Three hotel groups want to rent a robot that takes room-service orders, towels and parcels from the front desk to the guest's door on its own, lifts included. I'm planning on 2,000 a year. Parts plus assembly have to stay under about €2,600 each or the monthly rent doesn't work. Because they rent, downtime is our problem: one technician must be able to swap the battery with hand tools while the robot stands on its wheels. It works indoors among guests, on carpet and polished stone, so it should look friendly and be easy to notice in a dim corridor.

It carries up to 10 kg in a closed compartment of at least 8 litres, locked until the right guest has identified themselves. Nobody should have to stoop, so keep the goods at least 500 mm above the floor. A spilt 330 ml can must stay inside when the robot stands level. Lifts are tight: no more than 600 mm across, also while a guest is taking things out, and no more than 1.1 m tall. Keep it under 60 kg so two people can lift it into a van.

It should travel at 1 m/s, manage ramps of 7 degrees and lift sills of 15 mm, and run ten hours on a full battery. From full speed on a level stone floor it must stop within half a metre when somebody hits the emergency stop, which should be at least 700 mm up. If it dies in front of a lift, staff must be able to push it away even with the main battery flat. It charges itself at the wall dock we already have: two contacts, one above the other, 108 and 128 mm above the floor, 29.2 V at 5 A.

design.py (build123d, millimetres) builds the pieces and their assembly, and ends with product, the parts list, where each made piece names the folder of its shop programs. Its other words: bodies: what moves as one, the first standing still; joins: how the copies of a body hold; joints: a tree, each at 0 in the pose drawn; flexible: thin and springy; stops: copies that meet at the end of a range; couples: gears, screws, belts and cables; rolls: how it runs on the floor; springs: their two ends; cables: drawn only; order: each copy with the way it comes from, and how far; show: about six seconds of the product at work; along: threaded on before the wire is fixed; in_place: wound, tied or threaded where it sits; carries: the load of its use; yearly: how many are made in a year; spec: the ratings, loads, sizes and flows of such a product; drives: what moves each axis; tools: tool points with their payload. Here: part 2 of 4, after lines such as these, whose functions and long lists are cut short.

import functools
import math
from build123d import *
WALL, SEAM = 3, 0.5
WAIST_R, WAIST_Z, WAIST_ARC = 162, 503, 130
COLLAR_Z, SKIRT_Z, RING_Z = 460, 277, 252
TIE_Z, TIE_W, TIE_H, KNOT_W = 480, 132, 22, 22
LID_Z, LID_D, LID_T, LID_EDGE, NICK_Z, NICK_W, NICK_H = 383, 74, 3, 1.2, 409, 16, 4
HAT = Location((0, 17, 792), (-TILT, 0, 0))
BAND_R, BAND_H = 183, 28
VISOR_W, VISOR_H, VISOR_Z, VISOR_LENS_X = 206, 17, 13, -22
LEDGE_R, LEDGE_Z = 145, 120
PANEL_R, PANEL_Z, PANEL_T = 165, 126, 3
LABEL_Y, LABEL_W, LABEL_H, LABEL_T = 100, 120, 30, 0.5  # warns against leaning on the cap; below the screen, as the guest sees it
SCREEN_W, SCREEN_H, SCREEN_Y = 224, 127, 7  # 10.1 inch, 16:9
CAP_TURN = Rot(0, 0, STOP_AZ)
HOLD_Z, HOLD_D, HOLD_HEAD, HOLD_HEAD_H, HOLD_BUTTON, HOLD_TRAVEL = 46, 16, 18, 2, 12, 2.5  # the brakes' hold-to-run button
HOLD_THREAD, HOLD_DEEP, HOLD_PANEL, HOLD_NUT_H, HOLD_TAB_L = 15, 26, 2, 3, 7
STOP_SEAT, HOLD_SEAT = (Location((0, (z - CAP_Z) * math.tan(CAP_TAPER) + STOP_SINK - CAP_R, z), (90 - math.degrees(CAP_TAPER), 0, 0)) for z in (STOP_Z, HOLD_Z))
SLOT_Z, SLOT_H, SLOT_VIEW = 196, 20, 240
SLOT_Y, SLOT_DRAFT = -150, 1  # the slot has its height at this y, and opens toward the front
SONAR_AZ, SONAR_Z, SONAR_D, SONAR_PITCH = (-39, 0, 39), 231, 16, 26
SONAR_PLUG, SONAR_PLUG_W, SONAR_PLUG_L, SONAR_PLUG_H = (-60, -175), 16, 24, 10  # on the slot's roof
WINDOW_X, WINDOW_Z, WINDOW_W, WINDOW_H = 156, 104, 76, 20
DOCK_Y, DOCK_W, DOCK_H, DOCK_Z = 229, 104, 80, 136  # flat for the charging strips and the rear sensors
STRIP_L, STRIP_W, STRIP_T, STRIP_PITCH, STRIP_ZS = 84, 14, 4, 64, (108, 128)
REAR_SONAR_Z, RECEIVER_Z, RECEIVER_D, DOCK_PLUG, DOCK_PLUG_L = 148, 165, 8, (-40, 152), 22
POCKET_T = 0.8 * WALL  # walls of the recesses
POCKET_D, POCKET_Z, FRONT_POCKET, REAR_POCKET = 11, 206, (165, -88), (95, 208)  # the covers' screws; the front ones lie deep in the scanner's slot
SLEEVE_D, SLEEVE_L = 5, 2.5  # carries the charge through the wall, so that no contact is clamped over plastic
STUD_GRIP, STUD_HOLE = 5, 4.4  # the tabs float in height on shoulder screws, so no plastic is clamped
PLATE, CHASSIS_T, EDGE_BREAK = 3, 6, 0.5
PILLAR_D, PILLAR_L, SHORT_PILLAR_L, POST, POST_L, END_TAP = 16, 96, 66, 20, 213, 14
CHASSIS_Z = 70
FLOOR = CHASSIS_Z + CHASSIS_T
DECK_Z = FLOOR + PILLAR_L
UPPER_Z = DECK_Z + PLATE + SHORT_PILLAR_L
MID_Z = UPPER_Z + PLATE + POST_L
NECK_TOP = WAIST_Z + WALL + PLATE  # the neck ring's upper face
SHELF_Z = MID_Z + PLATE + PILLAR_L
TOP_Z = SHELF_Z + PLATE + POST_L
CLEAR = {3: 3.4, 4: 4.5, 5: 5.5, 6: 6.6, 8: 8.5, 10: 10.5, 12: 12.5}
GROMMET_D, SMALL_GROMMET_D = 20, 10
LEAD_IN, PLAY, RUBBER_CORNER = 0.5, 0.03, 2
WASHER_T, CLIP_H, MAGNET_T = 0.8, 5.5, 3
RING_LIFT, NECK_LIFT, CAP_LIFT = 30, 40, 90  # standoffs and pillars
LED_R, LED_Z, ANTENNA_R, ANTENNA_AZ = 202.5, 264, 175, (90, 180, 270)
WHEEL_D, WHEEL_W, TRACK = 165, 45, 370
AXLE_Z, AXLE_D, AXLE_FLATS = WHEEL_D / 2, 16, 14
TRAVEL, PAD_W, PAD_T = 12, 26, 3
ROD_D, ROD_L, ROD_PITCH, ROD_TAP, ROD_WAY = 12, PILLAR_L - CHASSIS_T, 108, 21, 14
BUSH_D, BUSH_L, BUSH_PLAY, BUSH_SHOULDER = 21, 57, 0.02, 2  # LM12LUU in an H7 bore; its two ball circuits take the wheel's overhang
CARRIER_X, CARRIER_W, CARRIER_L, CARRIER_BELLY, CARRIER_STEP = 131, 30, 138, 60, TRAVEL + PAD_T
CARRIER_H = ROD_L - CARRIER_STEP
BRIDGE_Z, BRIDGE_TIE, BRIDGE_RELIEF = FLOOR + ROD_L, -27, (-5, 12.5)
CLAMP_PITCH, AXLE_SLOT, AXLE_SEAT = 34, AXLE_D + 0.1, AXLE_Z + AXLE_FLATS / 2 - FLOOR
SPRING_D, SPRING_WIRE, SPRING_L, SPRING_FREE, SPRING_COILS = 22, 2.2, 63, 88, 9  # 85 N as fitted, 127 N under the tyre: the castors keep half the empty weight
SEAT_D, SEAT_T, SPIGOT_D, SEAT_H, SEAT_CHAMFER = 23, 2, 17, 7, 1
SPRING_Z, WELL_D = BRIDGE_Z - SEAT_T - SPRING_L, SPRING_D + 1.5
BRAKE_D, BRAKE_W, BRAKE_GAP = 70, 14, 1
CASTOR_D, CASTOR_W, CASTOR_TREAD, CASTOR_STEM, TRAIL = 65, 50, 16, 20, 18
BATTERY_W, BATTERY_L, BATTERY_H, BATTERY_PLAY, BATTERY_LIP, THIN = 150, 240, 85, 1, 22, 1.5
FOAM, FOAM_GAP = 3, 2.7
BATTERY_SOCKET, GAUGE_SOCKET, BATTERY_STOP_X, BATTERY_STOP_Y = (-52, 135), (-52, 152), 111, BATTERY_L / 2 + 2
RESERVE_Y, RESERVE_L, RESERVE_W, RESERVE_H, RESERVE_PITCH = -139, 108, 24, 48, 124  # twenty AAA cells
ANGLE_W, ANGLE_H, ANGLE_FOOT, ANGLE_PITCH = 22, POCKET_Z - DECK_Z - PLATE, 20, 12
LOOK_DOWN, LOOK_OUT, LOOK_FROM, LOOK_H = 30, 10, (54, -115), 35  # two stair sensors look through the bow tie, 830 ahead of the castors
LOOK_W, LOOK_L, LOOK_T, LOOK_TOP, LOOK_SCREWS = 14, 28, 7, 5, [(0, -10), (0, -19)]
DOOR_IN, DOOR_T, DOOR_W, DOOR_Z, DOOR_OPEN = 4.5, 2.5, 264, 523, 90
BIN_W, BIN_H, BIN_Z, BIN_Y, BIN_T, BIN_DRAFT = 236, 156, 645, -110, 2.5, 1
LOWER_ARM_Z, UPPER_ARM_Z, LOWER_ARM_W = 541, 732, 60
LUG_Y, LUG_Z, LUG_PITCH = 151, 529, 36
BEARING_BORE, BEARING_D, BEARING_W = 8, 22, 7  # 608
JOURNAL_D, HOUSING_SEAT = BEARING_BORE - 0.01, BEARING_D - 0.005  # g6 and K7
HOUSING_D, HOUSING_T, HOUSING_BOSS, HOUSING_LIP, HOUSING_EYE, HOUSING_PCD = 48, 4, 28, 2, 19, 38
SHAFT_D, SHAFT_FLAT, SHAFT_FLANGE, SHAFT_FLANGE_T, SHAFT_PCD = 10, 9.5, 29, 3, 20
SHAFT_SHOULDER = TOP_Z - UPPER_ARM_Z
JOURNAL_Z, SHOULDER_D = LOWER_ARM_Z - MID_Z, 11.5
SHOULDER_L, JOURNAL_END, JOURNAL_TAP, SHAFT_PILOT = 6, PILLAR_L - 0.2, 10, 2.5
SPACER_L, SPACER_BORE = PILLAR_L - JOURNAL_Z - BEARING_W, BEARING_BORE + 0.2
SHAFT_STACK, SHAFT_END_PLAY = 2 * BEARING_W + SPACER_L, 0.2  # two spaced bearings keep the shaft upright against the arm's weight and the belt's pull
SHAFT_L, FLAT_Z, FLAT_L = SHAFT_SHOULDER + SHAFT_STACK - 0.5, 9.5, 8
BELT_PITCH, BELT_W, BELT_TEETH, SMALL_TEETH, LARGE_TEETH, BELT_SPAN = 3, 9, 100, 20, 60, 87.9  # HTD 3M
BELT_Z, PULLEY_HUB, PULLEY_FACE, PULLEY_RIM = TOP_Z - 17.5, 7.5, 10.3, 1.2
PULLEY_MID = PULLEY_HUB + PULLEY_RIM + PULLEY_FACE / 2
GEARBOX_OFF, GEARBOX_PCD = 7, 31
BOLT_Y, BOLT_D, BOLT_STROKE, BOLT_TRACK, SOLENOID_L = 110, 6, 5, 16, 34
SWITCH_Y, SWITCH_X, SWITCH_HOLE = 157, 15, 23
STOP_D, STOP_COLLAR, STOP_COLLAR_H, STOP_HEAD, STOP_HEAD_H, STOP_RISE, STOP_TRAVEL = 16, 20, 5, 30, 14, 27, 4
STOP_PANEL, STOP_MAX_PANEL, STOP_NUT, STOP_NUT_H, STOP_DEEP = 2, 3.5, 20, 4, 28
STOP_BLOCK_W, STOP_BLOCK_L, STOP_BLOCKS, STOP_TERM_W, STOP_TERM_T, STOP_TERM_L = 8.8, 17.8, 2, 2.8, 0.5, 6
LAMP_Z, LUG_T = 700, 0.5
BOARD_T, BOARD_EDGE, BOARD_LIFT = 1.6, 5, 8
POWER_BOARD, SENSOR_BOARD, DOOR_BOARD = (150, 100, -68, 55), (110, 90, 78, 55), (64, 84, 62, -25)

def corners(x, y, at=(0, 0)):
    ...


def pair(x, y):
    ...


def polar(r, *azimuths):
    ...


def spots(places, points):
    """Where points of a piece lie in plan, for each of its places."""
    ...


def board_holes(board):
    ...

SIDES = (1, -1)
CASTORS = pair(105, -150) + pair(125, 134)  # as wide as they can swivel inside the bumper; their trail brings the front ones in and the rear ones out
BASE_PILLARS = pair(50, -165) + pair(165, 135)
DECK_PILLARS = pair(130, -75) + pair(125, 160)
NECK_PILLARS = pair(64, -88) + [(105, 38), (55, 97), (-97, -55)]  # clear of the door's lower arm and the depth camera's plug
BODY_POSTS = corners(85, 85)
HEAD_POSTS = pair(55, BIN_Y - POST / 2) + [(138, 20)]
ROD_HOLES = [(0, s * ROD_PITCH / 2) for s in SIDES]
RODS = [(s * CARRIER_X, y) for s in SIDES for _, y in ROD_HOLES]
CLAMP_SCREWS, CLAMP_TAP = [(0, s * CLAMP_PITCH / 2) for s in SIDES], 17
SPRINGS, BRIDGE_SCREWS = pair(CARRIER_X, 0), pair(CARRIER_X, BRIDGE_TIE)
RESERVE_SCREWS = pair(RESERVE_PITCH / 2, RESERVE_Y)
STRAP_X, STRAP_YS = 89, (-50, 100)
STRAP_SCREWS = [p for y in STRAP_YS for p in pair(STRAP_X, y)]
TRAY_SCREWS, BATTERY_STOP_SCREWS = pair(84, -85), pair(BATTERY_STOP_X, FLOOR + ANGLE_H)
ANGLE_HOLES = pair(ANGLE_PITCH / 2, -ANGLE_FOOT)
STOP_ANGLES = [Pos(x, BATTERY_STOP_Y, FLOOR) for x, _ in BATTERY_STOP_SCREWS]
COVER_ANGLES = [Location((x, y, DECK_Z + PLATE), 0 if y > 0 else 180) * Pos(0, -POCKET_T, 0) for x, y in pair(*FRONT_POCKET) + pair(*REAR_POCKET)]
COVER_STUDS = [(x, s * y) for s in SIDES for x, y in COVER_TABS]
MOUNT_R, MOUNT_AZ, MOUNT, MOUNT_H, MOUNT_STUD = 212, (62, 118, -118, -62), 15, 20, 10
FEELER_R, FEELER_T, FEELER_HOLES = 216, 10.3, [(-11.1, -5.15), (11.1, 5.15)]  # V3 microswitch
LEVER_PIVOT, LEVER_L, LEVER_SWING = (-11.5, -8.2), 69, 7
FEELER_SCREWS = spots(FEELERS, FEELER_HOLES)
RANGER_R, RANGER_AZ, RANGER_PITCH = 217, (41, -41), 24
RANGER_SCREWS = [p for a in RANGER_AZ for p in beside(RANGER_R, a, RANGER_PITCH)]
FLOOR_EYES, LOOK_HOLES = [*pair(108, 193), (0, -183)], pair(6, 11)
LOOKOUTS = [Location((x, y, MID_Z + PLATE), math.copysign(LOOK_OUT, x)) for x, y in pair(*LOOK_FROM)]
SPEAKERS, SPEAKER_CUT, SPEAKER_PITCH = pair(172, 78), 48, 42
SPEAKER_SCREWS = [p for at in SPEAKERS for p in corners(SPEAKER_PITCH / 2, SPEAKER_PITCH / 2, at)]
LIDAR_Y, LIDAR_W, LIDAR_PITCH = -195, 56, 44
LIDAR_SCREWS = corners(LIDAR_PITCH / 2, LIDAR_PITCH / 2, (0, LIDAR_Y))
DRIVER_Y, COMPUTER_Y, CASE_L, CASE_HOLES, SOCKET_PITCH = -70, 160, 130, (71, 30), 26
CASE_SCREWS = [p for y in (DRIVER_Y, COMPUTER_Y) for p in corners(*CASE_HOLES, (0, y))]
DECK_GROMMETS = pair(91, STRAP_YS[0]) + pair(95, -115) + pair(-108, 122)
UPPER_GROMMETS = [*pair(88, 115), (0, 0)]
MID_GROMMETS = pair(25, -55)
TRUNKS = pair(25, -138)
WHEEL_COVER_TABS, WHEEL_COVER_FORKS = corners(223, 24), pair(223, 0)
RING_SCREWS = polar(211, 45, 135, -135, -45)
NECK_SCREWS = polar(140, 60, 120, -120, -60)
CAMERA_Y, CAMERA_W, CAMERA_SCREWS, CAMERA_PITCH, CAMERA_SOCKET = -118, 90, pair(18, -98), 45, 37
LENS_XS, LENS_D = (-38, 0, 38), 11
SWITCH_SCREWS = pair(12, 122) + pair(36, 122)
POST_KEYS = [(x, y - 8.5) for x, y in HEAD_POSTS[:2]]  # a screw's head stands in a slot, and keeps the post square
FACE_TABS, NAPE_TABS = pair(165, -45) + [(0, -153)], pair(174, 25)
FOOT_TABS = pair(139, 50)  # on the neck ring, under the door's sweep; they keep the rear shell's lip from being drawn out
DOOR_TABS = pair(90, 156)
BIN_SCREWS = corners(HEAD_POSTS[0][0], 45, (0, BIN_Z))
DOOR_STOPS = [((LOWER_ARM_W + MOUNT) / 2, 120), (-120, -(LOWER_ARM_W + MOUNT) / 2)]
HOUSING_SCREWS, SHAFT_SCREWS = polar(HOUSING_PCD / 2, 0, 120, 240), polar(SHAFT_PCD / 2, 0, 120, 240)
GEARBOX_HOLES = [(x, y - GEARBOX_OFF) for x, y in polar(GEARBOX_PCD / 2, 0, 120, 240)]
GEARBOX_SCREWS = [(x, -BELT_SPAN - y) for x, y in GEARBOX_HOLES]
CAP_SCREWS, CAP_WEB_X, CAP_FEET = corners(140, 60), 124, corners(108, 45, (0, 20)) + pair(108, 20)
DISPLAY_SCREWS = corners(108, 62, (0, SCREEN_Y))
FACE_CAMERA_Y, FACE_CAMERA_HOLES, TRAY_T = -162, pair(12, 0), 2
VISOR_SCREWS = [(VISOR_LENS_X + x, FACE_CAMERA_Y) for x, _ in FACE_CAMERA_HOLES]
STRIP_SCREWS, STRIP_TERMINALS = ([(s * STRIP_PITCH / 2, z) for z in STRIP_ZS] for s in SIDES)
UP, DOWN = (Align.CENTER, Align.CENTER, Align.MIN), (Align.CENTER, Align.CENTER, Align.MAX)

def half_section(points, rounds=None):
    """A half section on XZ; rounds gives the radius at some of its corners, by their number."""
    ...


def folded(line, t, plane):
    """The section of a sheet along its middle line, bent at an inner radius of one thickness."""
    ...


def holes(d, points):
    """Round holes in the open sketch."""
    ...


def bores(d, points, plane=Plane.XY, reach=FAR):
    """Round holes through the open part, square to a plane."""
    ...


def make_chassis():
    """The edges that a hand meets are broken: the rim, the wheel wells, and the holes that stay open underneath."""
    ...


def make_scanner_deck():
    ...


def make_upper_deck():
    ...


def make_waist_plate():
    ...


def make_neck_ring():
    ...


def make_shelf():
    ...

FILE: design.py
def make_charging_strip():
    with BuildPart() as strip:
        with BuildSketch():
            SlotOverall(STRIP_L, STRIP_W)
            holes(3, pair(STRIP_PITCH / 2, 0))
        extrude(amount=STRIP_T)
    return strip.part


# ---- Brackets
def make_left_cap_bracket():
    x, foot, top = CAP_WEB_X - PLATE / 2, TOP_Z + 1.5 * PLATE, BAND_H - WALL - PLATE / 2
    half_foot, half_top, y, stub = 55, 70, 20, 2 * PLATE
    with BuildPart() as bracket:
        extrude(folded([(x - 23, foot), (x, foot), (x, foot + stub)], PLATE, Plane.XZ.offset(-y)), amount=half_foot, both=True)
        extrude(HAT * folded([(x, top - stub), (x, top), (x + 26, top)], PLATE, Plane.XZ), amount=half_top, both=True)
        with BuildSketch(Plane.YZ.offset(x)):
            Polygon((y - half_foot, foot + stub), (y + half_foot, foot + stub), *[tuple((HAT * Pos(0, s * half_top, top - stub)).position)[1:] for s in SIDES], align=None)
        extrude(amount=PLATE / 2, both=True)
        bores(CLEAR[3], CAP_FEET, Plane.XY.offset(foot), PLATE)
        bores(CLEAR[5], CAP_SCREWS, Plane(HAT).offset(top), PLATE)
    return bracket.part


def make_right_cap_bracket():
    with BuildPart() as bracket:
        mirror(make_left_cap_bracket(), about=Plane.YZ)
    return bracket.part


def make_battery_tray():
    end = (BATTERY_L + THIN) / 2
    with BuildPart() as tray:
        extrude(folded([(-end, BATTERY_LIP), (-end, THIN / 2), (BATTERY_L / 2 - 4, THIN / 2)], THIN, Plane.YZ), amount=BATTERY_W / 2 - 5, both=True)
        with BuildSketch():
            with Locations((0, TRAY_SCREWS[0][1])):
                RectangleRounded(2 * TRAY_SCREWS[0][0] + 16, 24, 4)
            holes(CLEAR[4], TRAY_SCREWS)
        extrude(amount=THIN)
    return tray.part


def make_battery_stop():
    """A padded bar, screwed on from behind; without it the pack slides out to the rear."""
    with BuildPart() as stop:
        with BuildSketch():
            RectangleRounded(2 * BATTERY_STOP_X + ANGLE_W, 24, 4)
            holes(CLEAR[4], pair(BATTERY_STOP_X, 0))
        extrude(amount=PLATE)
    return stop.part


def make_angle_bracket():
    """Takes a level screw of a base cover or of the battery stop, in its face at y = 0."""
    with BuildPart() as bracket:
        extrude(folded([(-ANGLE_FOOT - 6, PLATE / 2), (-PLATE / 2, PLATE / 2), (-PLATE / 2, ANGLE_H + 8)], PLATE, Plane.YZ), amount=ANGLE_W / 2, both=True)
        bores(CLEAR[3], ANGLE_HOLES)
        bores(4, [(0, ANGLE_H)], Plane.XZ)
    return bracket.part


def look_seat(along=LOOK_H):
    """A place in the middle of the floor bracket's leaning leg, with z along the sensor's beam."""
    return Location((0, 0, THIN / 2), (90 + LOOK_DOWN, 0, 0)) * Pos(0, along, 0)


def make_floor_bracket():
    """Aims a stair sensor at the floor."""
    x, y = LOOK_HOLES[0]
    with BuildPart() as bracket:
        extrude(folded([(y, THIN / 2), (0, THIN / 2), tuple(look_seat(LOOK_H - LOOK_TOP).position)[1:]], THIN, Plane.YZ), amount=LOOK_W / 2, both=True)
        with BuildSketch():
            with Locations((0, y)):
                RectangleRounded(2 * x + 11, 10, 2)
        extrude(amount=THIN)
        bores(CLEAR[3], LOOK_HOLES)
        bores(CLEAR[3], LOOK_SCREWS, Plane(look_seat()), THIN)
    return bracket.part


def make_battery_strap():
    side, top = (BATTERY_W + THIN) / 2 + BATTERY_PLAY, BATTERY_H + FOAM_GAP + 1.5 * THIN
    half = [(side, top), (side, THIN / 2), (STRAP_X + 8, THIN / 2)]
    with BuildPart() as strap:
        extrude(folded([(-x, z) for x, z in half[::-1]] + half, THIN, Plane.XZ), amount=12, both=True)
        bores(CLEAR[4], pair(STRAP_X, 0))
    return strap.part


def make_strap_pad():
    """Foam at its free thickness; the pack squeezes it by a tenth under the straps, and by a third at the stop."""
    with BuildPart() as pad:
        with BuildSketch():
            RectangleRounded(BATTERY_W - 50, 20, RUBBER_CORNER)
        extrude(amount=FOAM)
    return pad.part


def make_camera_bracket():
    y = CAMERA_Y + THIN / 2
    with BuildPart() as bracket:
        extrude(folded([(y, TIE_Z - COLLAR_Z + 8), (y, THIN / 2), (y + 27, THIN / 2)], THIN, Plane.YZ), amount=30, both=True)
        bores(CLEAR[3], CAMERA_SCREWS)
        bores(CLEAR[3], pair(CAMERA_PITCH / 2, TIE_Z - COLLAR_Z), Plane.XZ)
    return bracket.part


def make_switch_bracket():
    y, drop = SWITCH_Y - THIN / 2, LID_Z - MID_Z
    with BuildPart() as bracket:
        extrude(folded([(y - 45, -THIN / 2), (y, -THIN / 2), (y, drop - LID_D / 2)], THIN, Plane.YZ), amount=44, both=True)
        bores(3, SWITCH_SCREWS)
        bores(SWITCH_HOLE, pair(SWITCH_X, drop), Plane.XZ)
    return bracket.part


# ---- Pillars and posts
def pillar(length, size=6, d=PILLAR_D, tap=END_TAP):
    with BuildPart() as bar:
        Cylinder(d / 2, length, align=UP)
        chamfer(bar.edges().filter_by(GeomType.CIRCLE), 0.5)
        with Locations((0, 0, 0), (0, 0, length)):
            Cylinder(size / 2, 2 * tap, mode=Mode.SUBTRACT)
    return bar.part


def make_pillar():
    return pillar(PILLAR_L)


def make_short_pillar():
    return pillar(SHORT_PILLAR_L)


def make_cap_pillar():
    return pillar(CAP_LIFT, 5)


def post_outline():
    """20 x 20 profile with four 6 mm T-slots."""
    side = [(9, 10), (3, 10), (3, 8.2), (5.5, 8.2), (5.5, 6.8), (2.9, 4.2)]
    return [tuple(Vector(p).rotate(Axis.Z, a))[:2] for a in range(0, 360, 90) for p in side + [(-x, y) for x, y in side[::-1]]]


def make_post():
    with BuildPart() as post:
        with BuildSketch():
            Polygon(*post_outline(), align=None)
            Circle(2.5, mode=Mode.SUBTRACT)
        extrude(amount=POST_L)
        with Locations((0, 0, 0), (0, 0, POST_L)):
            Cylinder(3, 2 * END_TAP, mode=Mode.SUBTRACT)
    return post.part


# ---- Suspension
def make_wheel_carrier():
    """The axle is clamped under its belly; the spring stands in a well between the two bushes."""
    with BuildPart() as carrier:
        Box(CARRIER_W, CARRIER_BELLY, CARRIER_H, align=UP)
        with Locations((0, 0, CARRIER_H)):
            Box(CARRIER_W, CARRIER_L, CARRIER_H - CARRIER_STEP, align=DOWN)
        Box(CARRIER_W, AXLE_SLOT, AXLE_SEAT, align=UP, mode=Mode.SUBTRACT)
        for d, floor, places in ((BUSH_D, CARRIER_STEP + BUSH_SHOULDER, ROD_HOLES), (WELL_D, SPRING_Z - FLOOR, [(0, 0)])):
            with Locations(*[(x, y, CARRIER_H) for x, y in places]):
                Cylinder(d / 2, CARRIER_H - floor, align=DOWN, mode=Mode.SUBTRACT)
                Cone(d / 2, d / 2 + LEAD_IN, LEAD_IN, align=DOWN, mode=Mode.SUBTRACT)
        bores(ROD_WAY, ROD_HOLES)
        bores(5, CLAMP_SCREWS, reach=CLAMP_TAP + 3)
        bores(6, CLAMP_SCREWS, reach=CLAMP_TAP)
    return carrier.part


def make_guide_rod():
    """Shafting, hardened to 60 HRC and ground to h6 as sold."""
    return pillar(ROD_L, d=ROD_D, tap=ROD_TAP)


def make_spring_bridge():
    """Ties the rods' heads to the deck. With the wheel hanging, its screws are 6 into the rods before it meets the spring, and they draw it down 13 to 44 N."""
    with BuildPart() as bridge:
        with BuildSketch():
            RectangleRounded(CARRIER_W - 2, ROD_PITCH + PAD_W, 3)
            holes(CLEAR[6], ROD_HOLES)
            holes(CLEAR[5], [(0, 0)])
            holes(CLEAR[10], [BRIDGE_RELIEF])  # for the stud of a board's standoff
            holes(5, [(0, BRIDGE_TIE)])
        extrude(amount=CHASSIS_T)
    return bridge.part


def make_axle_clamp():
    with BuildPart() as clamp:
        with BuildSketch():
            RectangleRounded(CARRIER_W - 2, CLAMP_PITCH + 20, 4)
            holes(CLEAR[6], CLAMP_SCREWS)
        extrude(amount=CHASSIS_T)
    return clamp.part


def make_bump_pad():
    """One lies round each end of a guide rod, and ends the carrier's travel."""
    with BuildPart() as pad:
        with BuildSketch():
            RectangleRounded(PAD_W, PAD_W, RUBBER_CORNER)
            holes(CLEAR[12], [(0, 0)])
        extrude(amount=PAD_T)
    return pad.part


def make_spring_seat():
    with BuildPart() as seat:
        Cylinder(SPIGOT_D / 2, SEAT_H, align=UP)
        chamfer(seat.edges().sort_by(Axis.Z)[-1], SEAT_CHAMFER)
        Cylinder(SEAT_D / 2, SEAT_T, align=UP)
        bores(5, [(0, 0)])
    return seat.part


def tube(outside, bore, length):
    with BuildPart() as ring:
        with BuildSketch():
            Circle(outside / 2)
            Circle(bore / 2, mode=Mode.SUBTRACT)
        extrude(amount=length)
    return ring.part


def make_spring():
    """The room that the coils fill as fitted"""
    return tube(SPRING_D, SPRING_D - 2 * SPRING_WIRE, SPRING_L)


# ---- Door's arms and pivots
def make_lower_arm():
    y, drop = LUG_Y - PLATE / 2, LUG_Z - LOWER_ARM_Z
    with BuildPart() as arm:
        extrude(folded([(0, PLATE / 2), (y, PLATE / 2), (y, drop - 6)], PLATE, Plane.YZ), amount=LOWER_ARM_W / 2, both=True)
        Cylinder(LOWER_ARM_W / 2, PLATE, align=UP)
        bores(HOUSING_EYE, [(0, 0)])
        bores(3, HOUSING_SCREWS)
        bores(3, pair(LUG_PITCH / 2, drop), Plane.XZ)
    return arm.part


def make_upper_arm():
    with BuildPart() as arm:
        with BuildSketch() as outline:
            Polygon((18, -22), (160, 220), (-160, 220), (-18, -22), align=None)
            Circle(189, mode=Mode.INTERSECT)
            fillet(outline.vertices(), 8)
            SlotArc(Edge.make_circle(BOLT_Y, start_angle=90 - DOOR_OPEN - 2, end_angle=90), BOLT_TRACK)  # the bolt rides on this track until the door is shut
            holes(44, pair(46, 146) + [(0, 66)])
            holes(SHAFT_D + 0.2, [(0, 0)])
            holes(BOLT_D + 1, [(0, BOLT_Y)])
            holes(CLEAR[3], SHAFT_SCREWS)
            holes(3, DOOR_TABS)
        extrude(amount=PLATE)
    return arm.part


def make_centre_post():
    with BuildPart() as post:
        Cylinder(PILLAR_D / 2, JOURNAL_Z - SHOULDER_L, align=UP)
        Cylinder(SHOULDER_D / 2, JOURNAL_Z, align=UP)
        Cylinder(JOURNAL_D / 2, JOURNAL_END, align=UP)
        chamfer([post.edges().sort_by(Axis.Z)[k] for k in (0, -1)], LEAD_IN)
        Cylinder(3, 2 * END_TAP, mode=Mode.SUBTRACT)
        with Locations((0, 0, JOURNAL_END)):
            Cylinder(2, 2 * JOURNAL_TAP, mode=Mode.SUBTRACT)
    return post.part


def make_spacer():
    return tube(SHOULDER_D, SPACER_BORE, SPACER_L)


def bearing_housing(depth):
    with BuildPart() as housing:
        Cylinder(HOUSING_D / 2, HOUSING_T, align=UP)
        Cylinder(HOUSING_BOSS / 2, depth + HOUSING_LIP, align=UP)
        Cylinder(HOUSING_SEAT / 2, depth, align=UP, mode=Mode.SUBTRACT)
        Cone(HOUSING_SEAT / 2 + LEAD_IN, HOUSING_SEAT / 2, LEAD_IN, align=UP, mode=Mode.SUBTRACT)
        bores(HOUSING_EYE, [(0, 0)])
        bores(CLEAR[3], HOUSING_SCREWS)
    return housing.part


def make_bearing_housing():
    return bearing_housing(BEARING_W)


def make_shaft_housing():
    return bearing_housing(SHAFT_STACK + SHAFT_END_PLAY)


def make_door_shaft():
    with BuildPart() as shaft:
        with Locations((0, 0, -SHAFT_PILOT)):
            Cylinder((SHAFT_D - PLAY) / 2, SHAFT_SHOULDER + SHAFT_PILOT, align=UP)
        Cylinder(JOURNAL_D / 2, SHAFT_L, align=UP)
        chamfer([shaft.edges().sort_by(Axis.Z)[k] for k in (0, -1)], LEAD_IN)
        Cylinder(SHAFT_FLANGE / 2, SHAFT_FLANGE_T, align=UP)
        with Locations((0, SHAFT_FLAT, FLAT_Z)):  # flat for the pulley's set screw
            Box(SHAFT_D, SHAFT_D, FLAT_L, mode=Mode.SUBTRACT)
        with Locations((0, 0, SHAFT_L)):
            Cylinder(2, 2 * JOURNAL_TAP, mode=Mode.SUBTRACT)
        bores(3, SHAFT_SCREWS)
    return shaft.part


# ---- Circuit boards
def bare_board(board):
    with BuildPart() as card:
        with BuildSketch():
            Rectangle(*board[:2])
            holes(3.2, board_holes((*board[:2], 0, 0)))
        extrude(amount=BOARD_T)
    return card.part


def make_power_board():
    return bare_board(POWER_BOARD)


def make_sensor_board():
    return bare_board(SENSOR_BOARD)


def make_door_board():
    return bare_board(DOOR_BOARD)


# ---- Bought: hub motor, about its axle, +z outboard
RIM_R, HUB_BEARING_D, HUB_BEARING_W, AXLE_L = 64, 32, 8, 70


def make_hub_stator():
    with BuildPart() as stator:
        with Locations((0, 0, -AXLE_L)):
            Cylinder(AXLE_D / 2, AXLE_L + 20, align=UP)
            with GridLocations(1, AXLE_FLATS + 4, 1, 2):
                Box(AXLE_D, 4, CARRIER_W + 1.2, align=UP, mode=Mode.SUBTRACT)
            Cylinder(4, 50, align=UP, mode=Mode.SUBTRACT)  # the cable's way
        with BuildSketch():
            Circle(RIM_R - 8)
            with PolarLocations(RIM_R - 15, 27):
                Rectangle(16, 3, mode=Mode.SUBTRACT)
        extrude(amount=11.9, both=True)
    return stator.part


def make_hub_rotor():
    seat, side = HUB_BEARING_D / 2, WHEEL_W / 2
    with BuildPart() as rotor:
        revolve(half_section([(9, -side), (RIM_R, -side), (RIM_R, side), (0, side), (0, 20.5), (seat - 2, 20.5), (seat - 2, 20), (seat, 20), (seat, 13), (21, 13), (23, 19.5), (RIM_R - 7.5, 19.5),
                              (RIM_R - 7.5, -19.5), (23, -19.5), (21, -13), (seat, -13), (seat, -20), (9, -20)]), Axis.Z)
        with Locations((0, 0, side), (0, 0, -side)):
            with PolarLocations(RIM_R - 4, 6):
                Cylinder(2.5, 3, mode=Mode.SUBTRACT)
    return rotor.part


def make_hub_brake():
    """Coil and springs in their housing on the axle; they grip a disc on the wheel's inner face."""
    with BuildPart() as brake:
        with Locations((0, 0, -WHEEL_W / 2 - BRAKE_GAP)):
            Cylinder(BRAKE_D / 2, BRAKE_W, align=DOWN)
        chamfer(brake.edges().sort_by(Axis.Z)[0], 1)
        bores(AXLE_D, [(0, 0)])
    return brake.part


def make_hub_bearing():
    return tube(HUB_BEARING_D, AXLE_D + 0.06, HUB_BEARING_W)


def make_tyre():
    side = WHEEL_W / 2
    with BuildPart() as tyre:
        revolve(half_section([(RIM_R, -side), (AXLE_Z, -side), (AXLE_Z, side), (RIM_R, side)], {1: 9, 2: 9}), Axis.Z)
        with Locations((0, 0, -6), (0, 0, 6)):
            Torus(AXLE_Z, 1.5, mode=Mode.SUBTRACT)
    return tyre.part


# ---- Bought: twin-wheel castor, seated at z = 0 and trailing toward +x
CASTOR_AXLE = Location((TRAIL, 0, CASTOR_D / 2 - CHASSIS_Z), (90, 0, 0))


def hexagon(flats, height, z=0, mode=Mode.ADD):
    with BuildSketch(Plane.XY.offset(z)) as sketch:
        RegularPolygon(flats / 2, 6, major_radius=False)
    extrude(sketch.sketch, amount=height, mode=mode)


def make_castor_stem():
    with BuildPart() as stem:
        Cylinder(5, CASTOR_STEM, align=UP)
        chamfer(stem.edges().sort_by(Axis.Z)[-1], 1)
        hexagon(16, -3)
        Cylinder(4, 30, align=DOWN)
    return stem.part


def make_castor_hood():
    """It lies wholly between the wheels, so that a sill meets the treads."""
    gap = CASTOR_W - 2 * CASTOR_TREAD - 0.6
    with BuildPart() as hood:
        with BuildSketch(Plane(CASTOR_AXLE)):
            SlotCenterPoint((-TRAIL / 2 + 2, 5), (0, 0), 22)
        extrude(amount=gap / 2, both=True)
        with Locations((0, 0, -3.2)):
            Cylinder(8, 30, align=DOWN)
        with Locations(CASTOR_AXLE):
            Cylinder(3, CASTOR_W - 8)
        Cylinder(4.1, 30.2, align=DOWN, mode=Mode.SUBTRACT)
    return hood.part


def make_castor_wheel():
    with BuildPart() as wheel:
        with Locations((0, 0, CASTOR_W / 2)):
            Cylinder(CASTOR_D / 2, CASTOR_TREAD, align=DOWN)
            fillet(wheel.edges().filter_by(GeomType.CIRCLE), 2.5)
            Cylinder(22, 3, mode=Mode.SUBTRACT)
        Cylinder(3.1, CASTOR_W - 7.8, mode=Mode.SUBTRACT)
    return wheel.part


# ---- Bought: door drive
def make_gear_motor():
    with BuildPart() as motor:
        with Locations((0, -GEARBOX_OFF, 0)):
            Cylinder(18.5, 26.5, align=DOWN)  # gearbox
            Cylinder(17, 57, align=DOWN)  # motor
            Cylinder(7, 70, align=DOWN)  # encoder's magnet
            with Locations((0, 0, -60)):
                Cylinder(16, BOARD_T, align=DOWN)
        Cylinder(6, 6, align=UP)
        Cylinder(3.03, 12, mode=Mode.SUBTRACT)
        bores(3, GEARBOX_HOLES, reach=4)
    return motor.part


def make_gear_motor_shaft():
    with BuildPart() as shaft:
        with Locations((0, 0, 21)):
            Cylinder(3, 26.9, align=DOWN)
        with Locations((0, 5.5, 21)):
            Box(6, 6, 12, align=DOWN, mode=Mode.SUBTRACT)
    return shaft.part


def tip_radius(teeth):
    return teeth * BELT_PITCH / (2 * math.pi) - 0.38


def pulley(teeth, bore, hub, screw):
    low = PULLEY_HUB + PULLEY_RIM
    with BuildPart() as wheel:
        with BuildSketch(Plane.XY.offset(low)):
            Circle(tip_radius(teeth))
            with PolarLocations(tip_radius(teeth) - 0.3, teeth):
                Circle(1, mode=Mode.SUBTRACT)
        extrude(amount=PULLEY_FACE)
        with Locations((0, 0, PULLEY_HUB), (0, 0, low + PULLEY_FACE)):
            Cylinder(tip_radius(teeth) + 2.3, PULLEY_RIM, align=UP)
        Cylinder(hub / 2, PULLEY_HUB, align=UP)
        bores(bore, [(0, 0)])
        bores(screw, [(0, PULLEY_HUB / 2)], Plane.XZ.offset(-hub / 2), hub / 2)
    return wheel.part


def make_small_pulley():
    return pulley(SMALL_TEETH, 6, 14, 3)


def make_large_pulley():
    return pulley(LARGE_TEETH, SHAFT_D, 33, 5)


def make_belt():
    """The belt's back, round both pulleys; its teeth are left off"""
    sine = (tip_radius(LARGE_TEETH) - tip_radius(SMALL_TEETH)) / BELT_SPAN
    cosine = math.sqrt(1 - sine**2)
    with BuildPart() as belt:
        for back, mode in ((1.2, Mode.ADD), (0, Mode.SUBTRACT)):
            large, small = tip_radius(LARGE_TEETH) + back, tip_radius(SMALL_TEETH) + back
            (a, b), (c, d) = pair(large * cosine, -large * sine), pair(small * cosine, -BELT_SPAN - small * sine)
            with BuildSketch():
                with BuildLine():
                    ThreePointArc(a, (0, large), b)
                    Line(b, d)
                    ThreePointArc(d, (0, -BELT_SPAN - small), c)
                    Line(c, a)
                make_face()
            extrude(amount=BELT_W / 2, both=True, mode=mode)
    return belt.part


def make_solenoid():
    with BuildPart() as body:
        Cylinder(12.5, SOLENOID_L, align=DOWN)
        Cylinder(6, 10, align=UP)
        with Locations((0, 0, -SOLENOID_L)):
            Cylinder(BOLT_D / 2 + 0.05, 4, align=UP, mode=Mode.SUBTRACT)
        with Locations((0, 0, 4 - SOLENOID_L)):
            Cylinder(5.05, 18 + BOLT_STROKE, align=UP, mode=Mode.SUBTRACT)
    return body.part


def make_bolt():
    with BuildPart() as bolt:
        with Locations((0, 0, UPPER_ARM_Z - TOP_Z)):
            Cylinder(BOLT_D / 2, 15, align=UP)
        chamfer(bolt.edges().sort_by(Axis.Z)[0], LEAD_IN)
        with Locations((0, 0, 4 - SOLENOID_L)):
            Cylinder(5, 18, align=UP)
    return bolt.part


# ---- Bought: supply, computers, sensors and switches
def make_battery():
    with BuildPart() as pack:
        Box(BATTERY_W, BATTERY_L, BATTERY_H, align=UP)
        fillet(pack.edges(), 3)
        x, z = BATTERY_SOCKET[0], BATTERY_SOCKET[1] - FLOOR - THIN
        with Locations((x, BATTERY_L / 2, z)):
            Box(16, 4, 9, mode=Mode.SUBTRACT)  # socket
        with Locations((GAUGE_SOCKET[0], BATTERY_L / 2, GAUGE_SOCKET[1] - FLOOR - THIN)):
            Box(10, 4, 6, mode=Mode.SUBTRACT)  # the gauge's CAN socket
        with Locations((-x, BATTERY_L / 2, z)):
            Box(24, 16, 12)  # the fuse's cap
        with BuildSketch(Plane.XY.offset(z)):  # pull loop
            with Locations((0, BATTERY_L / 2)):
                RectangleRounded(70, 50, 12)
                RectangleRounded(66, 46, 10, mode=Mode.SUBTRACT)
        extrude(amount=10, both=True)
    return pack.part

def make_reserve_battery():
    with BuildPart() as pack:
        Box(RESERVE_L, RESERVE_W, RESERVE_H, align=UP)
        fillet(pack.edges().filter_by(Axis.Z), 3)
        with BuildSketch():
            RectangleRounded(RESERVE_PITCH + 14, RESERVE_W, 3)
            holes(CLEAR[4], pair(RESERVE_PITCH / 2, 0))
        extrude(amount=THIN)
        with Locations((-RESERVE_L / 2, 0, RESERVE_H - 10)):
            Box(4, 10, 6, mode=Mode.SUBTRACT)  # socket
    return pack.part


def finned_case(width, height):
    with BuildPart() as case:
        Box(CASE_L, width, height, align=UP)
        with Locations((0, 0, height)):
            with GridLocations(10, 1, CASE_L // 10 - 1, 1):
                Box(6, width, 6, align=DOWN, mode=Mode.SUBTRACT)
        with BuildSketch():
            RectangleRounded(2 * CASE_HOLES[0] + 12, width, 3)
            holes(CLEAR[3], corners(*CASE_HOLES))
        extrude(amount=PLATE)
        with Locations((0, 0, height / 2 - 2)):  # sockets
            with GridLocations(30, width, 3, 2):
                Box(16, 4, 10, mode=Mode.SUBTRACT)
            with GridLocations(CASE_L, SOCKET_PITCH, 2, 3):
                Box(4, 16, 10, mode=Mode.SUBTRACT)
    return case.part


def make_wheel_driver():
    return finned_case(97, 31)


def make_computer():
    return finned_case(90, 48)


def make_scanner():
    with BuildPart() as lidar:
        with BuildSketch():
            RectangleRounded(LIDAR_W, LIDAR_W, 6)
        extrude(amount=14)
        Cylinder(LIDAR_W / 2 - 1, 40, align=UP)
        fillet(lidar.edges().sort_by(Axis.Z)[-1], 2)
        bores(3, corners(LIDAR_PITCH / 2, LIDAR_PITCH / 2), reach=6)
    return lidar.part


def make_sonar():
    with BuildPart() as sonar:
        Box(45, 18, BOARD_T, align=DOWN)
        Box(10, 5, 7, align=DOWN)  # socket
        with GridLocations(SONAR_PITCH, 1, 2, 1):
            Cylinder(SONAR_D / 2 - 0.05, 12, align=UP)
            with Locations((0, 0, 12)):
                Cylinder(SONAR_D / 2 - 1.5, 1, mode=Mode.SUBTRACT)
    return sonar.part


def make_sonar_plug():
    """The three sonars' leads enter its flanks, and one keyed plug leaves it to the rear."""
    with BuildPart() as coupling:
        Box(SONAR_PLUG_W, SONAR_PLUG_L, SONAR_PLUG_H, align=UP)
        with Locations((0, SONAR_PLUG_L / 4, SONAR_PLUG_H)):
            Box(5, SONAR_PLUG_L / 2, 2, align=UP)  # latch
    return coupling.part


def make_stair_sensor():
    with BuildPart() as sensor:
        with Locations((0, LOOK_TOP - LOOK_L / 2, 0)):
            Box(LOOK_W, LOOK_L, LOOK_T, align=UP)
        fillet(sensor.edges().filter_by(Axis.Z), 2)
        bores(5, [(0, 0)], Plane.XY.offset(LOOK_T), 0.5)  # lens
        Box(8, 4, 4, mode=Mode.SUBTRACT)  # socket
        bores(3, LOOK_SCREWS, reach=5)
    return sensor.part


def make_range_sensor():
    with BuildPart() as sensor:
        with BuildSketch():
            SlotCenterToCenter(RANGER_PITCH, 8)
            holes(CLEAR[3], pair(RANGER_PITCH / 2, 0))
        extrude(amount=2)
        Box(16, 12, WINDOW_Z - FLOOR + 8, align=UP)
        bores(6, pair(3.8, WINDOW_Z - FLOOR), Plane.XZ.offset(6), 1)
    return sensor.part


def barrel_sensor(d, length):
    with BuildPart() as sensor:
        Cylinder(d / 2, length, align=UP)
        chamfer(sensor.edges().filter_by(GeomType.CIRCLE), LEAD_IN)
    return sensor.part


def make_bumper_switch():
    with BuildPart() as switch:
        with BuildSketch():
            RectangleRounded(27.8, 15.9, 1)
            holes(3.1, FEELER_HOLES)
        extrude(amount=FEELER_T / 2, both=True)
        with Locations(*[(17.9, y, 0) for y in (-4, 1, 6)]):  # terminals
            Box(8, 0.5, 4.8)
        with Locations(LEVER_PIVOT):
            Cylinder(0.65, 3.8, mode=Mode.SUBTRACT)
    return switch.part


def make_switch_lever():
    with BuildPart() as lever:
        with BuildSketch():
            with Locations(Location(LEVER_PIVOT, -LEVER_SWING)):
                Circle(0.6)
                Polygon((0, 0.2), (0, -0.2), (LEVER_L - 1, -0.2), (LEVER_L - 1, -3), (LEVER_L + 1, -3), (LEVER_L + 1, 0.2), align=None)
                with Locations((LEVER_L, -3.3)):
                    Circle(2.4)
        extrude(amount=1.8, both=True)
    return lever.part


def make_dock_receiver():
    with BuildPart() as receiver:
        Cylinder(RECEIVER_D / 2, POCKET_T + 2, align=UP)
        fillet(receiver.edges().sort_by(Axis.Z)[-1], 2)
        Box(18, 11, 8, align=DOWN)  # amplifier and socket
    return receiver.part


def make_dock_plug():
    with BuildPart() as coupling:
        Box(16, 16, 2, align=UP)
        Box(11, 6, DOCK_PLUG_L, align=UP)
    return coupling.part


def make_speaker():
    with BuildPart() as speaker:
        with BuildSketch():
            RectangleRounded(52, 52, 6)
            holes(CLEAR[3], corners(SPEAKER_PITCH / 2, SPEAKER_PITCH / 2))
        extrude(amount=-1)
        Cone(SPEAKER_CUT / 2 - 0.5, 21, 18, align=UP)
        Cylinder(20, 32, align=UP)
        with Locations((0, 0, -1)):
            Cone(21, 8, 14, align=UP, mode=Mode.SUBTRACT)
    return speaker.part


def make_depth_camera():
    with BuildPart() as camera:
        with BuildSketch():
            RectangleRounded(CAMERA_W, 22, 5)
        extrude(amount=22)
        with Locations(*[(x, 0, 33) for x in LENS_XS]):  # projector, colour and infrared lenses
            Cylinder(LENS_D / 2, 11, align=DOWN)
            Cylinder(LENS_D / 2 - 1, 1, mode=Mode.SUBTRACT)
        bores(3, pair(CAMERA_PITCH / 2, 0), reach=6)
        with Locations((CAMERA_SOCKET, 0, 0)):
            Box(12, 6.5, 4, mode=Mode.SUBTRACT)  # recess of the USB-C socket
    return camera.part


def make_face_camera():
    with BuildPart() as camera:
        Box(34, 14, 20, align=DOWN)
        with Locations(Location((0, 0, VISOR_Z - BAND_H + WALL), (90, 0, 0))):
            Cylinder(7, 13, align=UP)
        bores(3, FACE_CAMERA_HOLES, reach=6)
    return camera.part


def make_display():
    with BuildPart() as display:
        Box(235, 143, PANEL_Z - LEDGE_Z, align=UP)
        with BuildSketch():
            RectangleRounded(SCREEN_W, SCREEN_H, 1)
        extrude(amount=PANEL_Z + PANEL_T - LEDGE_Z)
        Box(170, 100, 16, align=DOWN)  # its tablet board
        bores(3, [(x, y - SCREEN_Y) for x, y in DISPLAY_SCREWS], reach=5)
    return display.part


def make_antenna():
    with BuildPart() as antenna:
        Box(50, 10, 1, align=UP)
    return antenna.part


def make_warning_label():
    with BuildPart() as label:
        with BuildSketch():
            RectangleRounded(LABEL_W, LABEL_H, 3)
        extrude(amount=LABEL_T)
    return label.part


def make_led_ring():
    with BuildPart() as strip:
        revolve(half_section([(LED_R - 0.25, LED_Z + 1), (LED_R + 1.75, LED_Z + 1), (LED_R + 2, LED_Z + 9), (LED_R, LED_Z + 9)]), Axis.Z)
    return strip.part


def make_bin_lamp():
    with BuildPart() as lamp:
        Cylinder(11, 4, align=UP)
        fillet(lamp.edges().sort_by(Axis.Z)[-1], 3)
        Cylinder(6, 14, align=DOWN)
    return lamp.part


def make_stop_body():
    with BuildPart() as body:
        Cylinder(STOP_COLLAR / 2, STOP_COLLAR_H, align=UP)
        fillet(body.edges().group_by(Axis.Z)[-1], 1.2)
        Cylinder(STOP_D / 2, STOP_MAX_PANEL + STOP_NUT_H + 2, rotation=(180, 0, 0), align=UP)
        with Locations((0, 0, STOP_COLLAR_H)):
            Cylinder(0.41 * STOP_D + 0.15, 2 * STOP_TRAVEL + 2, mode=Mode.SUBTRACT)  # the head's stem slides here
    return body.part


def make_stop_head():
    with BuildPart() as head:
        with Locations((0, 0, STOP_RISE - STOP_HEAD_H / 2)):
            Cylinder(STOP_HEAD / 2, STOP_HEAD_H)
        fillet(head.edges().group_by(Axis.Z)[-1], 0.5 * STOP_HEAD_H)
        fillet(head.edges().group_by(Axis.Z)[0], 1.5)
        with Locations((0, 0, STOP_COLLAR_H - 0.8)):
            Cylinder(0.41 * STOP_D, STOP_RISE - STOP_COLLAR_H - 2, align=UP)
        with BuildSketch(Plane.XY.offset(STOP_RISE)):  # arrows that show the way to turn
            for a in (0, 120, 240):
                SlotArc(CenterArc((0, 0), 0.19 * STOP_HEAD, a, 60), 0.035 * STOP_HEAD)
                with Locations(Location(Vector(0.19 * STOP_HEAD, 0).rotate(Axis.Z, a), (0, 0, a + 30))):
                    RegularPolygon(0.07 * STOP_HEAD, 3)
        extrude(amount=-0.7, mode=Mode.SUBTRACT)
    return head.part


def make_stop_nut():
    with BuildPart() as ring:
        with Locations((0, 0, -STOP_PANEL - STOP_NUT_H / 2)):
            Cylinder(STOP_NUT / 2, STOP_NUT_H)
            with PolarLocations(STOP_NUT / 2, 12):
                Cylinder(0.05 * STOP_NUT, STOP_NUT_H, mode=Mode.SUBTRACT)
            Cylinder(STOP_D / 2, STOP_NUT_H, mode=Mode.SUBTRACT)
    return ring.part


def make_stop_contacts():
    top = -STOP_MAX_PANEL - STOP_NUT_H - 2
    with BuildPart() as contacts:
        with Locations((0, 0, top - 3)):
            Box(STOP_COLLAR, STOP_COLLAR, 6)  # coupling on the body's end
        fillet(contacts.edges().filter_by(Axis.Z), 2)
        with Locations((0, 0, (top - 6 - STOP_DEEP) / 2)):
            with GridLocations(STOP_BLOCK_W, 0, STOP_BLOCKS, 1):
                Box(STOP_BLOCK_W - 0.3, STOP_BLOCK_L, STOP_DEEP + top - 6)
        with Locations((0, 0, -STOP_DEEP - STOP_TERM_L / 2)):
            with GridLocations(STOP_BLOCK_W, STOP_BLOCK_L - 1.6 * STOP_TERM_W, STOP_BLOCKS, 2):
                Box(STOP_TERM_W, STOP_TERM_T, STOP_TERM_L)
    return contacts.part


def make_hold_switch():
    with BuildPart() as body:
        Cylinder(HOLD_HEAD / 2, HOLD_HEAD_H, align=UP)
        chamfer(body.edges().sort_by(Axis.Z)[-1], 0.8)
        Cylinder(HOLD_D / 2, HOLD_THREAD, align=DOWN)
        Cylinder(HOLD_D / 2 - 1, HOLD_DEEP, align=DOWN)
        with Locations((0, 0, -HOLD_DEEP)):
            with GridLocations(4, 1, 3, 1):  # terminals
                Box(0.5, 2.8, HOLD_TAB_L, align=DOWN)
                with Locations(Location((0, 0, 2 - HOLD_TAB_L), (0, 90, 0))):
                    Cylinder(0.6, 1, mode=Mode.SUBTRACT)
        with Locations((0, 0, -0.6 - HOLD_TRAVEL)):
            Cylinder(HOLD_BUTTON / 2 + 0.1, 9, align=UP, mode=Mode.SUBTRACT)
    return body.part


def make_hold_button():
    with BuildPart() as button:
        with Locations((0, 0, -0.5)):
            Cylinder(HOLD_BUTTON / 2, HOLD_HEAD_H + 0.8, align=UP)
        fillet(button.edges().sort_by(Axis.Z)[-1], 0.25)
    return button.part


def make_hold_nut():
    with BuildPart() as ring:
        hexagon(HOLD_HEAD, -HOLD_NUT_H, -HOLD_PANEL)
        bores(HOLD_D + 0.08, [(0, 0)])
    return ring.part


def rocker_switch(poles, terminals):
    with BuildPart() as body:
        Cylinder(13, 2.2, align=UP)
        fillet(body.edges().sort_by(Axis.Z)[-1], 1)
        Cylinder(11.35, 17, align=DOWN)
        with BuildSketch(Plane.XZ):  # sprung wings
            Polygon((10, -THIN), (10, -16), (11.2, -16), (12.2, -THIN), align=None)
            mirror(about=Plane.YZ)
        extrude(amount=2.5, both=True)
        Sphere(9.7, mode=Mode.SUBTRACT)
        with Locations((0, 0, -16)):
            with GridLocations(9, 7, poles, terminals):
                Box(4.8, 0.8, 9, align=DOWN)
    return body.part


def make_rocker():
    with BuildPart() as rocker:
        Sphere(9.6)
        with BuildSketch(Plane.YZ):
            Polygon((-10, -5), (10, -5), (10, 5.6), (0, 2), (-10, 2), align=None)
        extrude(amount=10, both=True, mode=Mode.INTERSECT)
    return rocker.part


def make_cable_lug():
    with BuildPart() as lug:
        with BuildSketch():
            with Locations((-6, 0)):
                SlotCenterToCenter(12, 7)
            Circle(1.6, mode=Mode.SUBTRACT)
        extrude(amount=LUG_T)
    return lug.part


# ---- Bought: standard parts
PITCH = {3: 0.5, 4: 0.7, 5: 0.8, 6: 1, 8: 1, 10: 1.5, 12: 1, 16: 1}  # M8, M12 and M16 are fine threads
CAP_HEADS = {3: (5.5, 3, 2.5), 5: (8.5, 5, 4), 6: (10, 6, 5)}  # ISO 4762: across, high, key
BUTTON_HEADS = {3: (5.7, 1.65, 2), 4: (7.6, 2.2, 2.5), 5: (9.5, 2.75, 3), 6: (10.5, 3.3, 4)}  # ISO 7380


@functools.cache
def screw(standard, d, length):
    across, high, key = (CAP_HEADS if standard == "ISO4762" else BUTTON_HEADS)[d]
    with BuildPart() as bolt:
        Cylinder(across / 2, high, align=UP)
        if standard == "ISO7380":
            fillet(bolt.edges().sort_by(Axis.Z)[-1], 0.8 * high)
        Cylinder(d / 2, length, align=DOWN)
        hexagon(key, -high / 2, high, Mode.SUBTRACT)
    return bolt.part


def set_screw(d, length):
    with BuildPart() as grub:
        Cylinder(d / 2, length, align=DOWN)
        hexagon(d / 2, -2, mode=Mode.SUBTRACT)
    return grub.part


def nut(d, flats, height):
    with BuildPart() as piece:
        hexagon(flats, height)
        bores(d, [(0, 0)])
    return piece.part


def lock_nut(d, flats, height, overall):
    with BuildPart() as piece:
        hexagon(flats, height)
        Cylinder(0.47 * flats, overall, align=UP)
        bores(d, [(0, 0)])
    return piece.part


def make_shoulder_screw():
    with BuildPart() as stud:
        Cylinder(1.5, 4.5, align=DOWN)
        Cylinder(2, STUD_GRIP, align=UP)
        with Locations((0, 0, STUD_GRIP + 1.8)):
            Cylinder(3.5, 1.8, align=DOWN)
            Box(7, 0.8, 1.8, mode=Mode.SUBTRACT)
    return stud.part


def make_magnet():
    with BuildPart() as magnet:
        Cylinder(3, MAGNET_T, align=UP)
        chamfer(magnet.edges().filter_by(GeomType.CIRCLE), 0.15)
    return magnet.part


def make_cable_clip():
    with BuildPart() as clip:
        with BuildSketch(Plane.XZ):
            with Locations((0, CLIP_H)):
                Circle(4.5)
                Circle(3, mode=Mode.SUBTRACT)
                Polygon((0, 0), (5, 5), (-5, 5), align=None, mode=Mode.SUBTRACT)
        extrude(amount=4, both=True)
        Box(16, 16, 1.5, align=UP)
    return clip.part


def standoff(d, length, stud=True):
    with BuildPart() as piece:
        hexagon({3: 5.5, 4: 7}[d], length)
        Cylinder(d / 2, 4 * d, mode=Mode.ADD if stud else Mode.SUBTRACT)
        with Locations((0, 0, length)):
            Cylinder(d / 2, 2 * d, align=DOWN, mode=Mode.SUBTRACT)
    return piece.part


def make_slot_nut():
    with BuildPart() as piece:
        with BuildSketch(Plane.XZ):
            Polygon((-5.3, 0), (-5.3, -1.3), (-3.4, -3.2), (3.4, -3.2), (5.3, -1.3), (5.3, 0), (2.9, 0), (2.9, 1), (-2.9, 1), (-2.9, 0), align=None)
        extrude(amount=7, both=True)
        with Locations((0, 4.8, -2.5)):
            Sphere(1.5)  # a sprung ball presses on the slot's floor, and keeps the nut where it is put
        bores(4, [(0, 0)])
    return piece.part


def make_linear_bush():
    with BuildPart() as bush:
        Cylinder((BUSH_D - BUSH_PLAY) / 2, BUSH_L, align=UP)
        chamfer(bush.edges().filter_by(GeomType.CIRCLE), 0.4)
        with Locations((0, 0, 0), (0, 0, BUSH_L)):
            Cylinder(BUSH_D / 2 - 2, 1.2, mode=Mode.SUBTRACT)  # the seals lie inside the sleeve
        bores(ROD_D + 0.04, [(0, 0)])
    return bush.part


def snap_bushing(hole, t):
    r, rim = hole / 2 - 0.1, hole / 2 + 2
    with BuildPart() as grommet:
        revolve(half_section([(r - 1, -4), (r - 0.3, -4), (r + 0.5, 0), (r, 0), (r, t), (rim, t), (rim, t + 2), (r - 1, t + 2)], {7: 1.2}), Axis.Z)
        with Locations(*[Location((0, 0, 0), a) for a in (0, 45, 90, 135)]):  # slits between its sprung fingers
            Box(2 * GROMMET_D, 1.5, 10, align=DOWN, mode=Mode.SUBTRACT)
    return grommet.part


def make_grommet():
    return snap_bushing(GROMMET_D, PLATE)


def make_small_grommet():
    return snap_bushing(SMALL_GROMMET_D, CHASSIS_T)


def make_bumper_mount():
    with BuildPart() as mount:
        with Locations((0, 0, -MOUNT_H / 2)):
            Cylinder(MOUNT / 2, MOUNT_H)
            Cylinder(2, MOUNT_H + 2 * MOUNT_STUD)
    return mount.part


def make_door_stop():
    with BuildPart() as buffer:
        Cylinder(MOUNT / 2, MOUNT, align=DOWN)
        bores(4, [(0, 0)], reach=5)
    return buffer.part


# ---- Where the copies stand
def at(points, z, way=1):
    """Places at one height, upright or upside down."""
    return [Location((x, y, z), (0 if way > 0 else 180, 0, 0)) for x, y in points]


def facing(points, y, way):
    """Places (x, z) whose own z points along +y or -y."""
    return [Location((x, y, z), (-90 * way, 0, 0)) for x, z in points]


def around(azimuths, place):
    return [Rot(0, 0, a) * place for a in azimuths]


def in_hat(places):
    return [HAT * p for p in places]


def copies(piece, places):
    return [p * piece for p in places]


HUBS = [Plane((s * TRACK / 2, 0, AXLE_Z), (0, 1, 0), (s, 0, 0)).location for s in SIDES]
CLAMP_Z = AXLE_Z - AXLE_FLATS / 2 - CHASSIS_T
SWIVELS = [Location((x, y, CHASSIS_Z), 90) for x, y in CASTORS]
BEAMS = [p * look_seat() for p in LOOKOUTS]
BOTH_WAYS = (Location(), Rot(180, 0, 0))
COUPLING = Location((0, SLOT_Y, SLOT_Z + SLOT_H + WALL), (-SLOT_DRAFT, 0, 0)) * Pos(SONAR_PLUG[0], SONAR_PLUG[1] - SLOT_Y, 0)
BATTERY_BAR = Location((0, BATTERY_STOP_Y, FLOOR + ANGLE_H), (-90, 0, 0))
BOARDS = [(POWER_BOARD, DECK_Z + PLATE), (SENSOR_BOARD, DECK_Z + PLATE), (DOOR_BOARD, TOP_Z + PLATE)]
BEARINGS = [Pos(0, 0, z + PLATE) for z in (LOWER_ARM_Z, TOP_Z, TOP_Z + SHAFT_STACK - BEARING_W)]
GEAR_MOTOR = Location((0, -BELT_SPAN, TOP_Z + PLATE), (180, 0, 0))
STOP, HOLD, (MAIN, RELEASE) = HAT * CAP_TURN * STOP_SEAT, HAT * CAP_TURN * HOLD_SEAT, facing(pair(SWITCH_X, LID_Z), SWITCH_Y, 1)
DOCK_INSIDE, SET_SCREW = DOCK_Y - POCKET_T, PULLEY_MID - PULLEY_HUB / 2
GROMMETS = {"Scanner deck": at(DECK_GROMMETS, DECK_Z), "Upper deck": at(UPPER_GROMMETS, UPPER_Z), "Waist plate": at(MID_GROMMETS, MID_Z), "Shelf": at(TRUNKS, SHELF_Z), "Top plate": at(TRUNKS, TOP_Z)}
STRAP_SIDE, BUMPER_LUGS = BATTERY_W / 2 + BATTERY_PLAY + THIN, at(polar(MOUNT_R, *MOUNT_AZ), CHASSIS_Z - MOUNT_H - WALL, -1)
CLIPS = [Plane((s * x, y, z), (0, 1, 0), (s * way, 0, 0)).location  # motor leads on the front strap, trunks on the rear posts
         for x, y, z, way in ((STRAP_SIDE, STRAP_YS[0], 130, 1), (BODY_POSTS[2][0] - POST / 2, BODY_POSTS[2][1], 330, -1)) for s in SIDES]
CLIPS += [Plane((s * (CARRIER_X + CARRIER_W / 2), -ROD_PITCH / 2, 132), (0, 0, 1), (s, 0, 0)).location for s in SIDES]  # brake leads on the carriers, clear of the tyres
COVER_SEATS = {side: facing(pair(x, POCKET_Z), y, way) for side, (x, y), way in (("front", FRONT_POCKET, -1), ("rear", REAR_POCKET, 1))}
DOOR_FEET = facing(pair(LUG_PITCH / 2, LUG_Z), LUG_Y + DOOR_T, 1)
STUDS = {"chassis": at(COVER_STUDS + WHEEL_COVER_FORKS, FLOOR), "wheel covers": at(WHEEL_COVER_TABS, DECK_Z + PLATE), "upper deck": at(COVER_STUDS, UPPER_Z + PLATE),
         "door": at(DOOR_TABS, UPPER_ARM_Z + PLATE), "head": at(FACE_TABS + NAPE_TABS, TOP_Z + PLATE), "neck": at(FOOT_TABS, NECK_TOP)}

# Screws by size, then by what they hold; all carry a nylon locking patch
SCREWS = {
    ("ISO4762", 3, 4): {"post keys": at(POST_KEYS, SHELF_Z + PLATE)},
    ("ISO7380", 3, 16): {"bumper switches": at(FEELER_SCREWS, CHASSIS_Z - FEELER_T, -1)},
    ("ISO7380", 3, 5): {
        "camera bracket": at(CAMERA_SCREWS, MID_Z + PLATE + THIN),
        "speakers": at(SPEAKER_SCREWS, DECK_Z - 1, -1),
        **{f"floor bracket {k}": at(spots([p], LOOK_HOLES), MID_Z + PLATE + THIN) for k, p in enumerate(LOOKOUTS, 1)},
        **{f"stair sensor {k}": [p * q for q in at(LOOK_SCREWS, -THIN / 2, -1)] for k, p in enumerate(BEAMS, 1)}},
    ("ISO7380", 3, 6): {
        "strips": facing(STRIP_SCREWS, DOCK_INSIDE, -1) + facing(STRIP_TERMINALS, DOCK_Y - SLEEVE_L - LUG_T, -1),
        "range sensors": at(RANGER_SCREWS, FLOOR + 2),
        "deck boards": at(board_holes(POWER_BOARD) + board_holes(SENSOR_BOARD), DECK_Z + PLATE + BOARD_LIFT + BOARD_T),
        "cases": at(CASE_SCREWS, DECK_Z + 2 * PLATE),
        "cover angles": at(spots(COVER_ANGLES, ANGLE_HOLES), DECK_Z + 2 * PLATE),
        "switch bracket": at(SWITCH_SCREWS, MID_Z + PLATE),
        "door board": at(board_holes(DOOR_BOARD), TOP_Z + PLATE + BOARD_LIFT + BOARD_T),
        "depth camera": facing(pair(CAMERA_PITCH / 2, TIE_Z), CAMERA_Y + THIN, 1),
        "gear motor": at(GEARBOX_SCREWS, TOP_Z, -1),
        "door shaft": at(SHAFT_SCREWS, UPPER_ARM_Z, -1),
        "cap brackets": at(CAP_FEET, TOP_Z + 2 * PLATE),
        "display": in_hat(at(DISPLAY_SCREWS, LEDGE_Z - TRAY_T, -1))},
    ("ISO7380", 3, 8): {
        "scanner": at(LIDAR_SCREWS, DECK_Z, -1),
        "stop angles": at(spots(STOP_ANGLES, ANGLE_HOLES), FLOOR + PLATE),
        "door foot": [p * Pos(0, 0, WASHER_T) for p in DOOR_FEET],
        "light ring": at(RING_SCREWS, SKIRT_Z),
        "lower housing": at(HOUSING_SCREWS, LOWER_ARM_Z + PLATE + HOUSING_T),
        "upper housing": at(HOUSING_SCREWS, TOP_Z + PLATE + HOUSING_T),
        "face camera": in_hat(at(VISOR_SCREWS, BAND_H))},
    ("ISO7380", 4, 6): {"tray": at(TRAY_SCREWS, FLOOR + THIN), "straps": at(STRAP_SCREWS, FLOOR + THIN), "reserve": at(RESERVE_SCREWS, FLOOR + THIN)},
    ("ISO7380", 4, 8): {
        **{f"{side} cover": [p * Pos(0, 0, WASHER_T) for p in seats] for side, seats in COVER_SEATS.items()},
        "battery stop": facing(BATTERY_STOP_SCREWS, BATTERY_STOP_Y + PLATE, 1),
        "door stops": at(DOOR_STOPS, SHELF_Z + PLATE + WASHER_T),
        "liner": facing(BIN_SCREWS, BIN_Y + BIN_T + WASHER_T, 1),
        "shaft end": at([(0, 0)], TOP_Z + PLATE + SHAFT_STACK + 1),
        "centre post": at([(0, 0)], SHELF_Z + PLATE)},
    ("ISO7380", 4, 12): {"neck studs": at(NECK_SCREWS, MID_Z, -1), "neck ring": at(NECK_SCREWS, NECK_TOP)},
    ("ISO7380", 5, 12): {"cap pillars": in_hat(at(CAP_SCREWS, BAND_H - WALL - PLATE, -1)), "cap": in_hat(at(CAP_SCREWS, LEDGE_Z + WALL)),
                         "left seat": at(SPRINGS[:1], DECK_Z), "right seat": at(SPRINGS[1:], DECK_Z)},
    ("ISO7380", 5, 10): {"bridge ties": at(BRIDGE_SCREWS, DECK_Z + PLATE)},
    ("ISO7380", 6, 14): {
        "deck": at(BASE_PILLARS, DECK_Z + PLATE),
        "deck pillars": at(DECK_PILLARS, DECK_Z, -1),
        "upper deck": at(DECK_PILLARS, UPPER_Z + PLATE),
        "body posts": at(BODY_POSTS, UPPER_Z, -1),
        "waist plate": at(BODY_POSTS, MID_Z + PLATE),
        "neck pillars": at(NECK_PILLARS + [(0, 0)], MID_Z, -1),
        "shelf": at(NECK_PILLARS, SHELF_Z + PLATE),
        "head posts": at(HEAD_POSTS, SHELF_Z, -1),
        "top plate": at(HEAD_POSTS, TOP_Z + PLATE)},
    ("ISO7380", 6, 16): {"base pillars": at(BASE_PILLARS, CHASSIS_Z, -1), "left rods": at(RODS[:2], CHASSIS_Z, -1), "right rods": at(RODS[2:], CHASSIS_Z, -1)},
    ("ISO7380", 6, 25): {"left bridge": at(RODS[:2], DECK_Z), "right bridge": at(RODS[2:], DECK_Z)},
    ("ISO4762", 6, 20): {f"{side} clamp": at([(s * CARRIER_X, y) for _, y in CLAMP_SCREWS], CLAMP_Z, -1) for side, s in zip(("left", "right"), SIDES)},
}


def screws(*size):
    return [p * screw(*size) for places in SCREWS[size].values() for p in places]


if __name__ == "__main__":
    assembly = Compound(children=[
        Pos(0, 0, CHASSIS_Z) * make_chassis(),  # Chassis-1
        Pos(0, 0, DECK_Z) * make_scanner_deck(),  # Scanner deck-1
        Pos(0, 0, UPPER_Z) * make_upper_deck(),  # Upper deck-1
        Pos(0, 0, MID_Z) * make_waist_plate(),  # Waist plate-1
        Pos(0, 0, WAIST_Z + WALL) * make_neck_ring(),  # Neck ring-1
        Pos(0, 0, SHELF_Z) * make_shelf(),  # Shelf-1
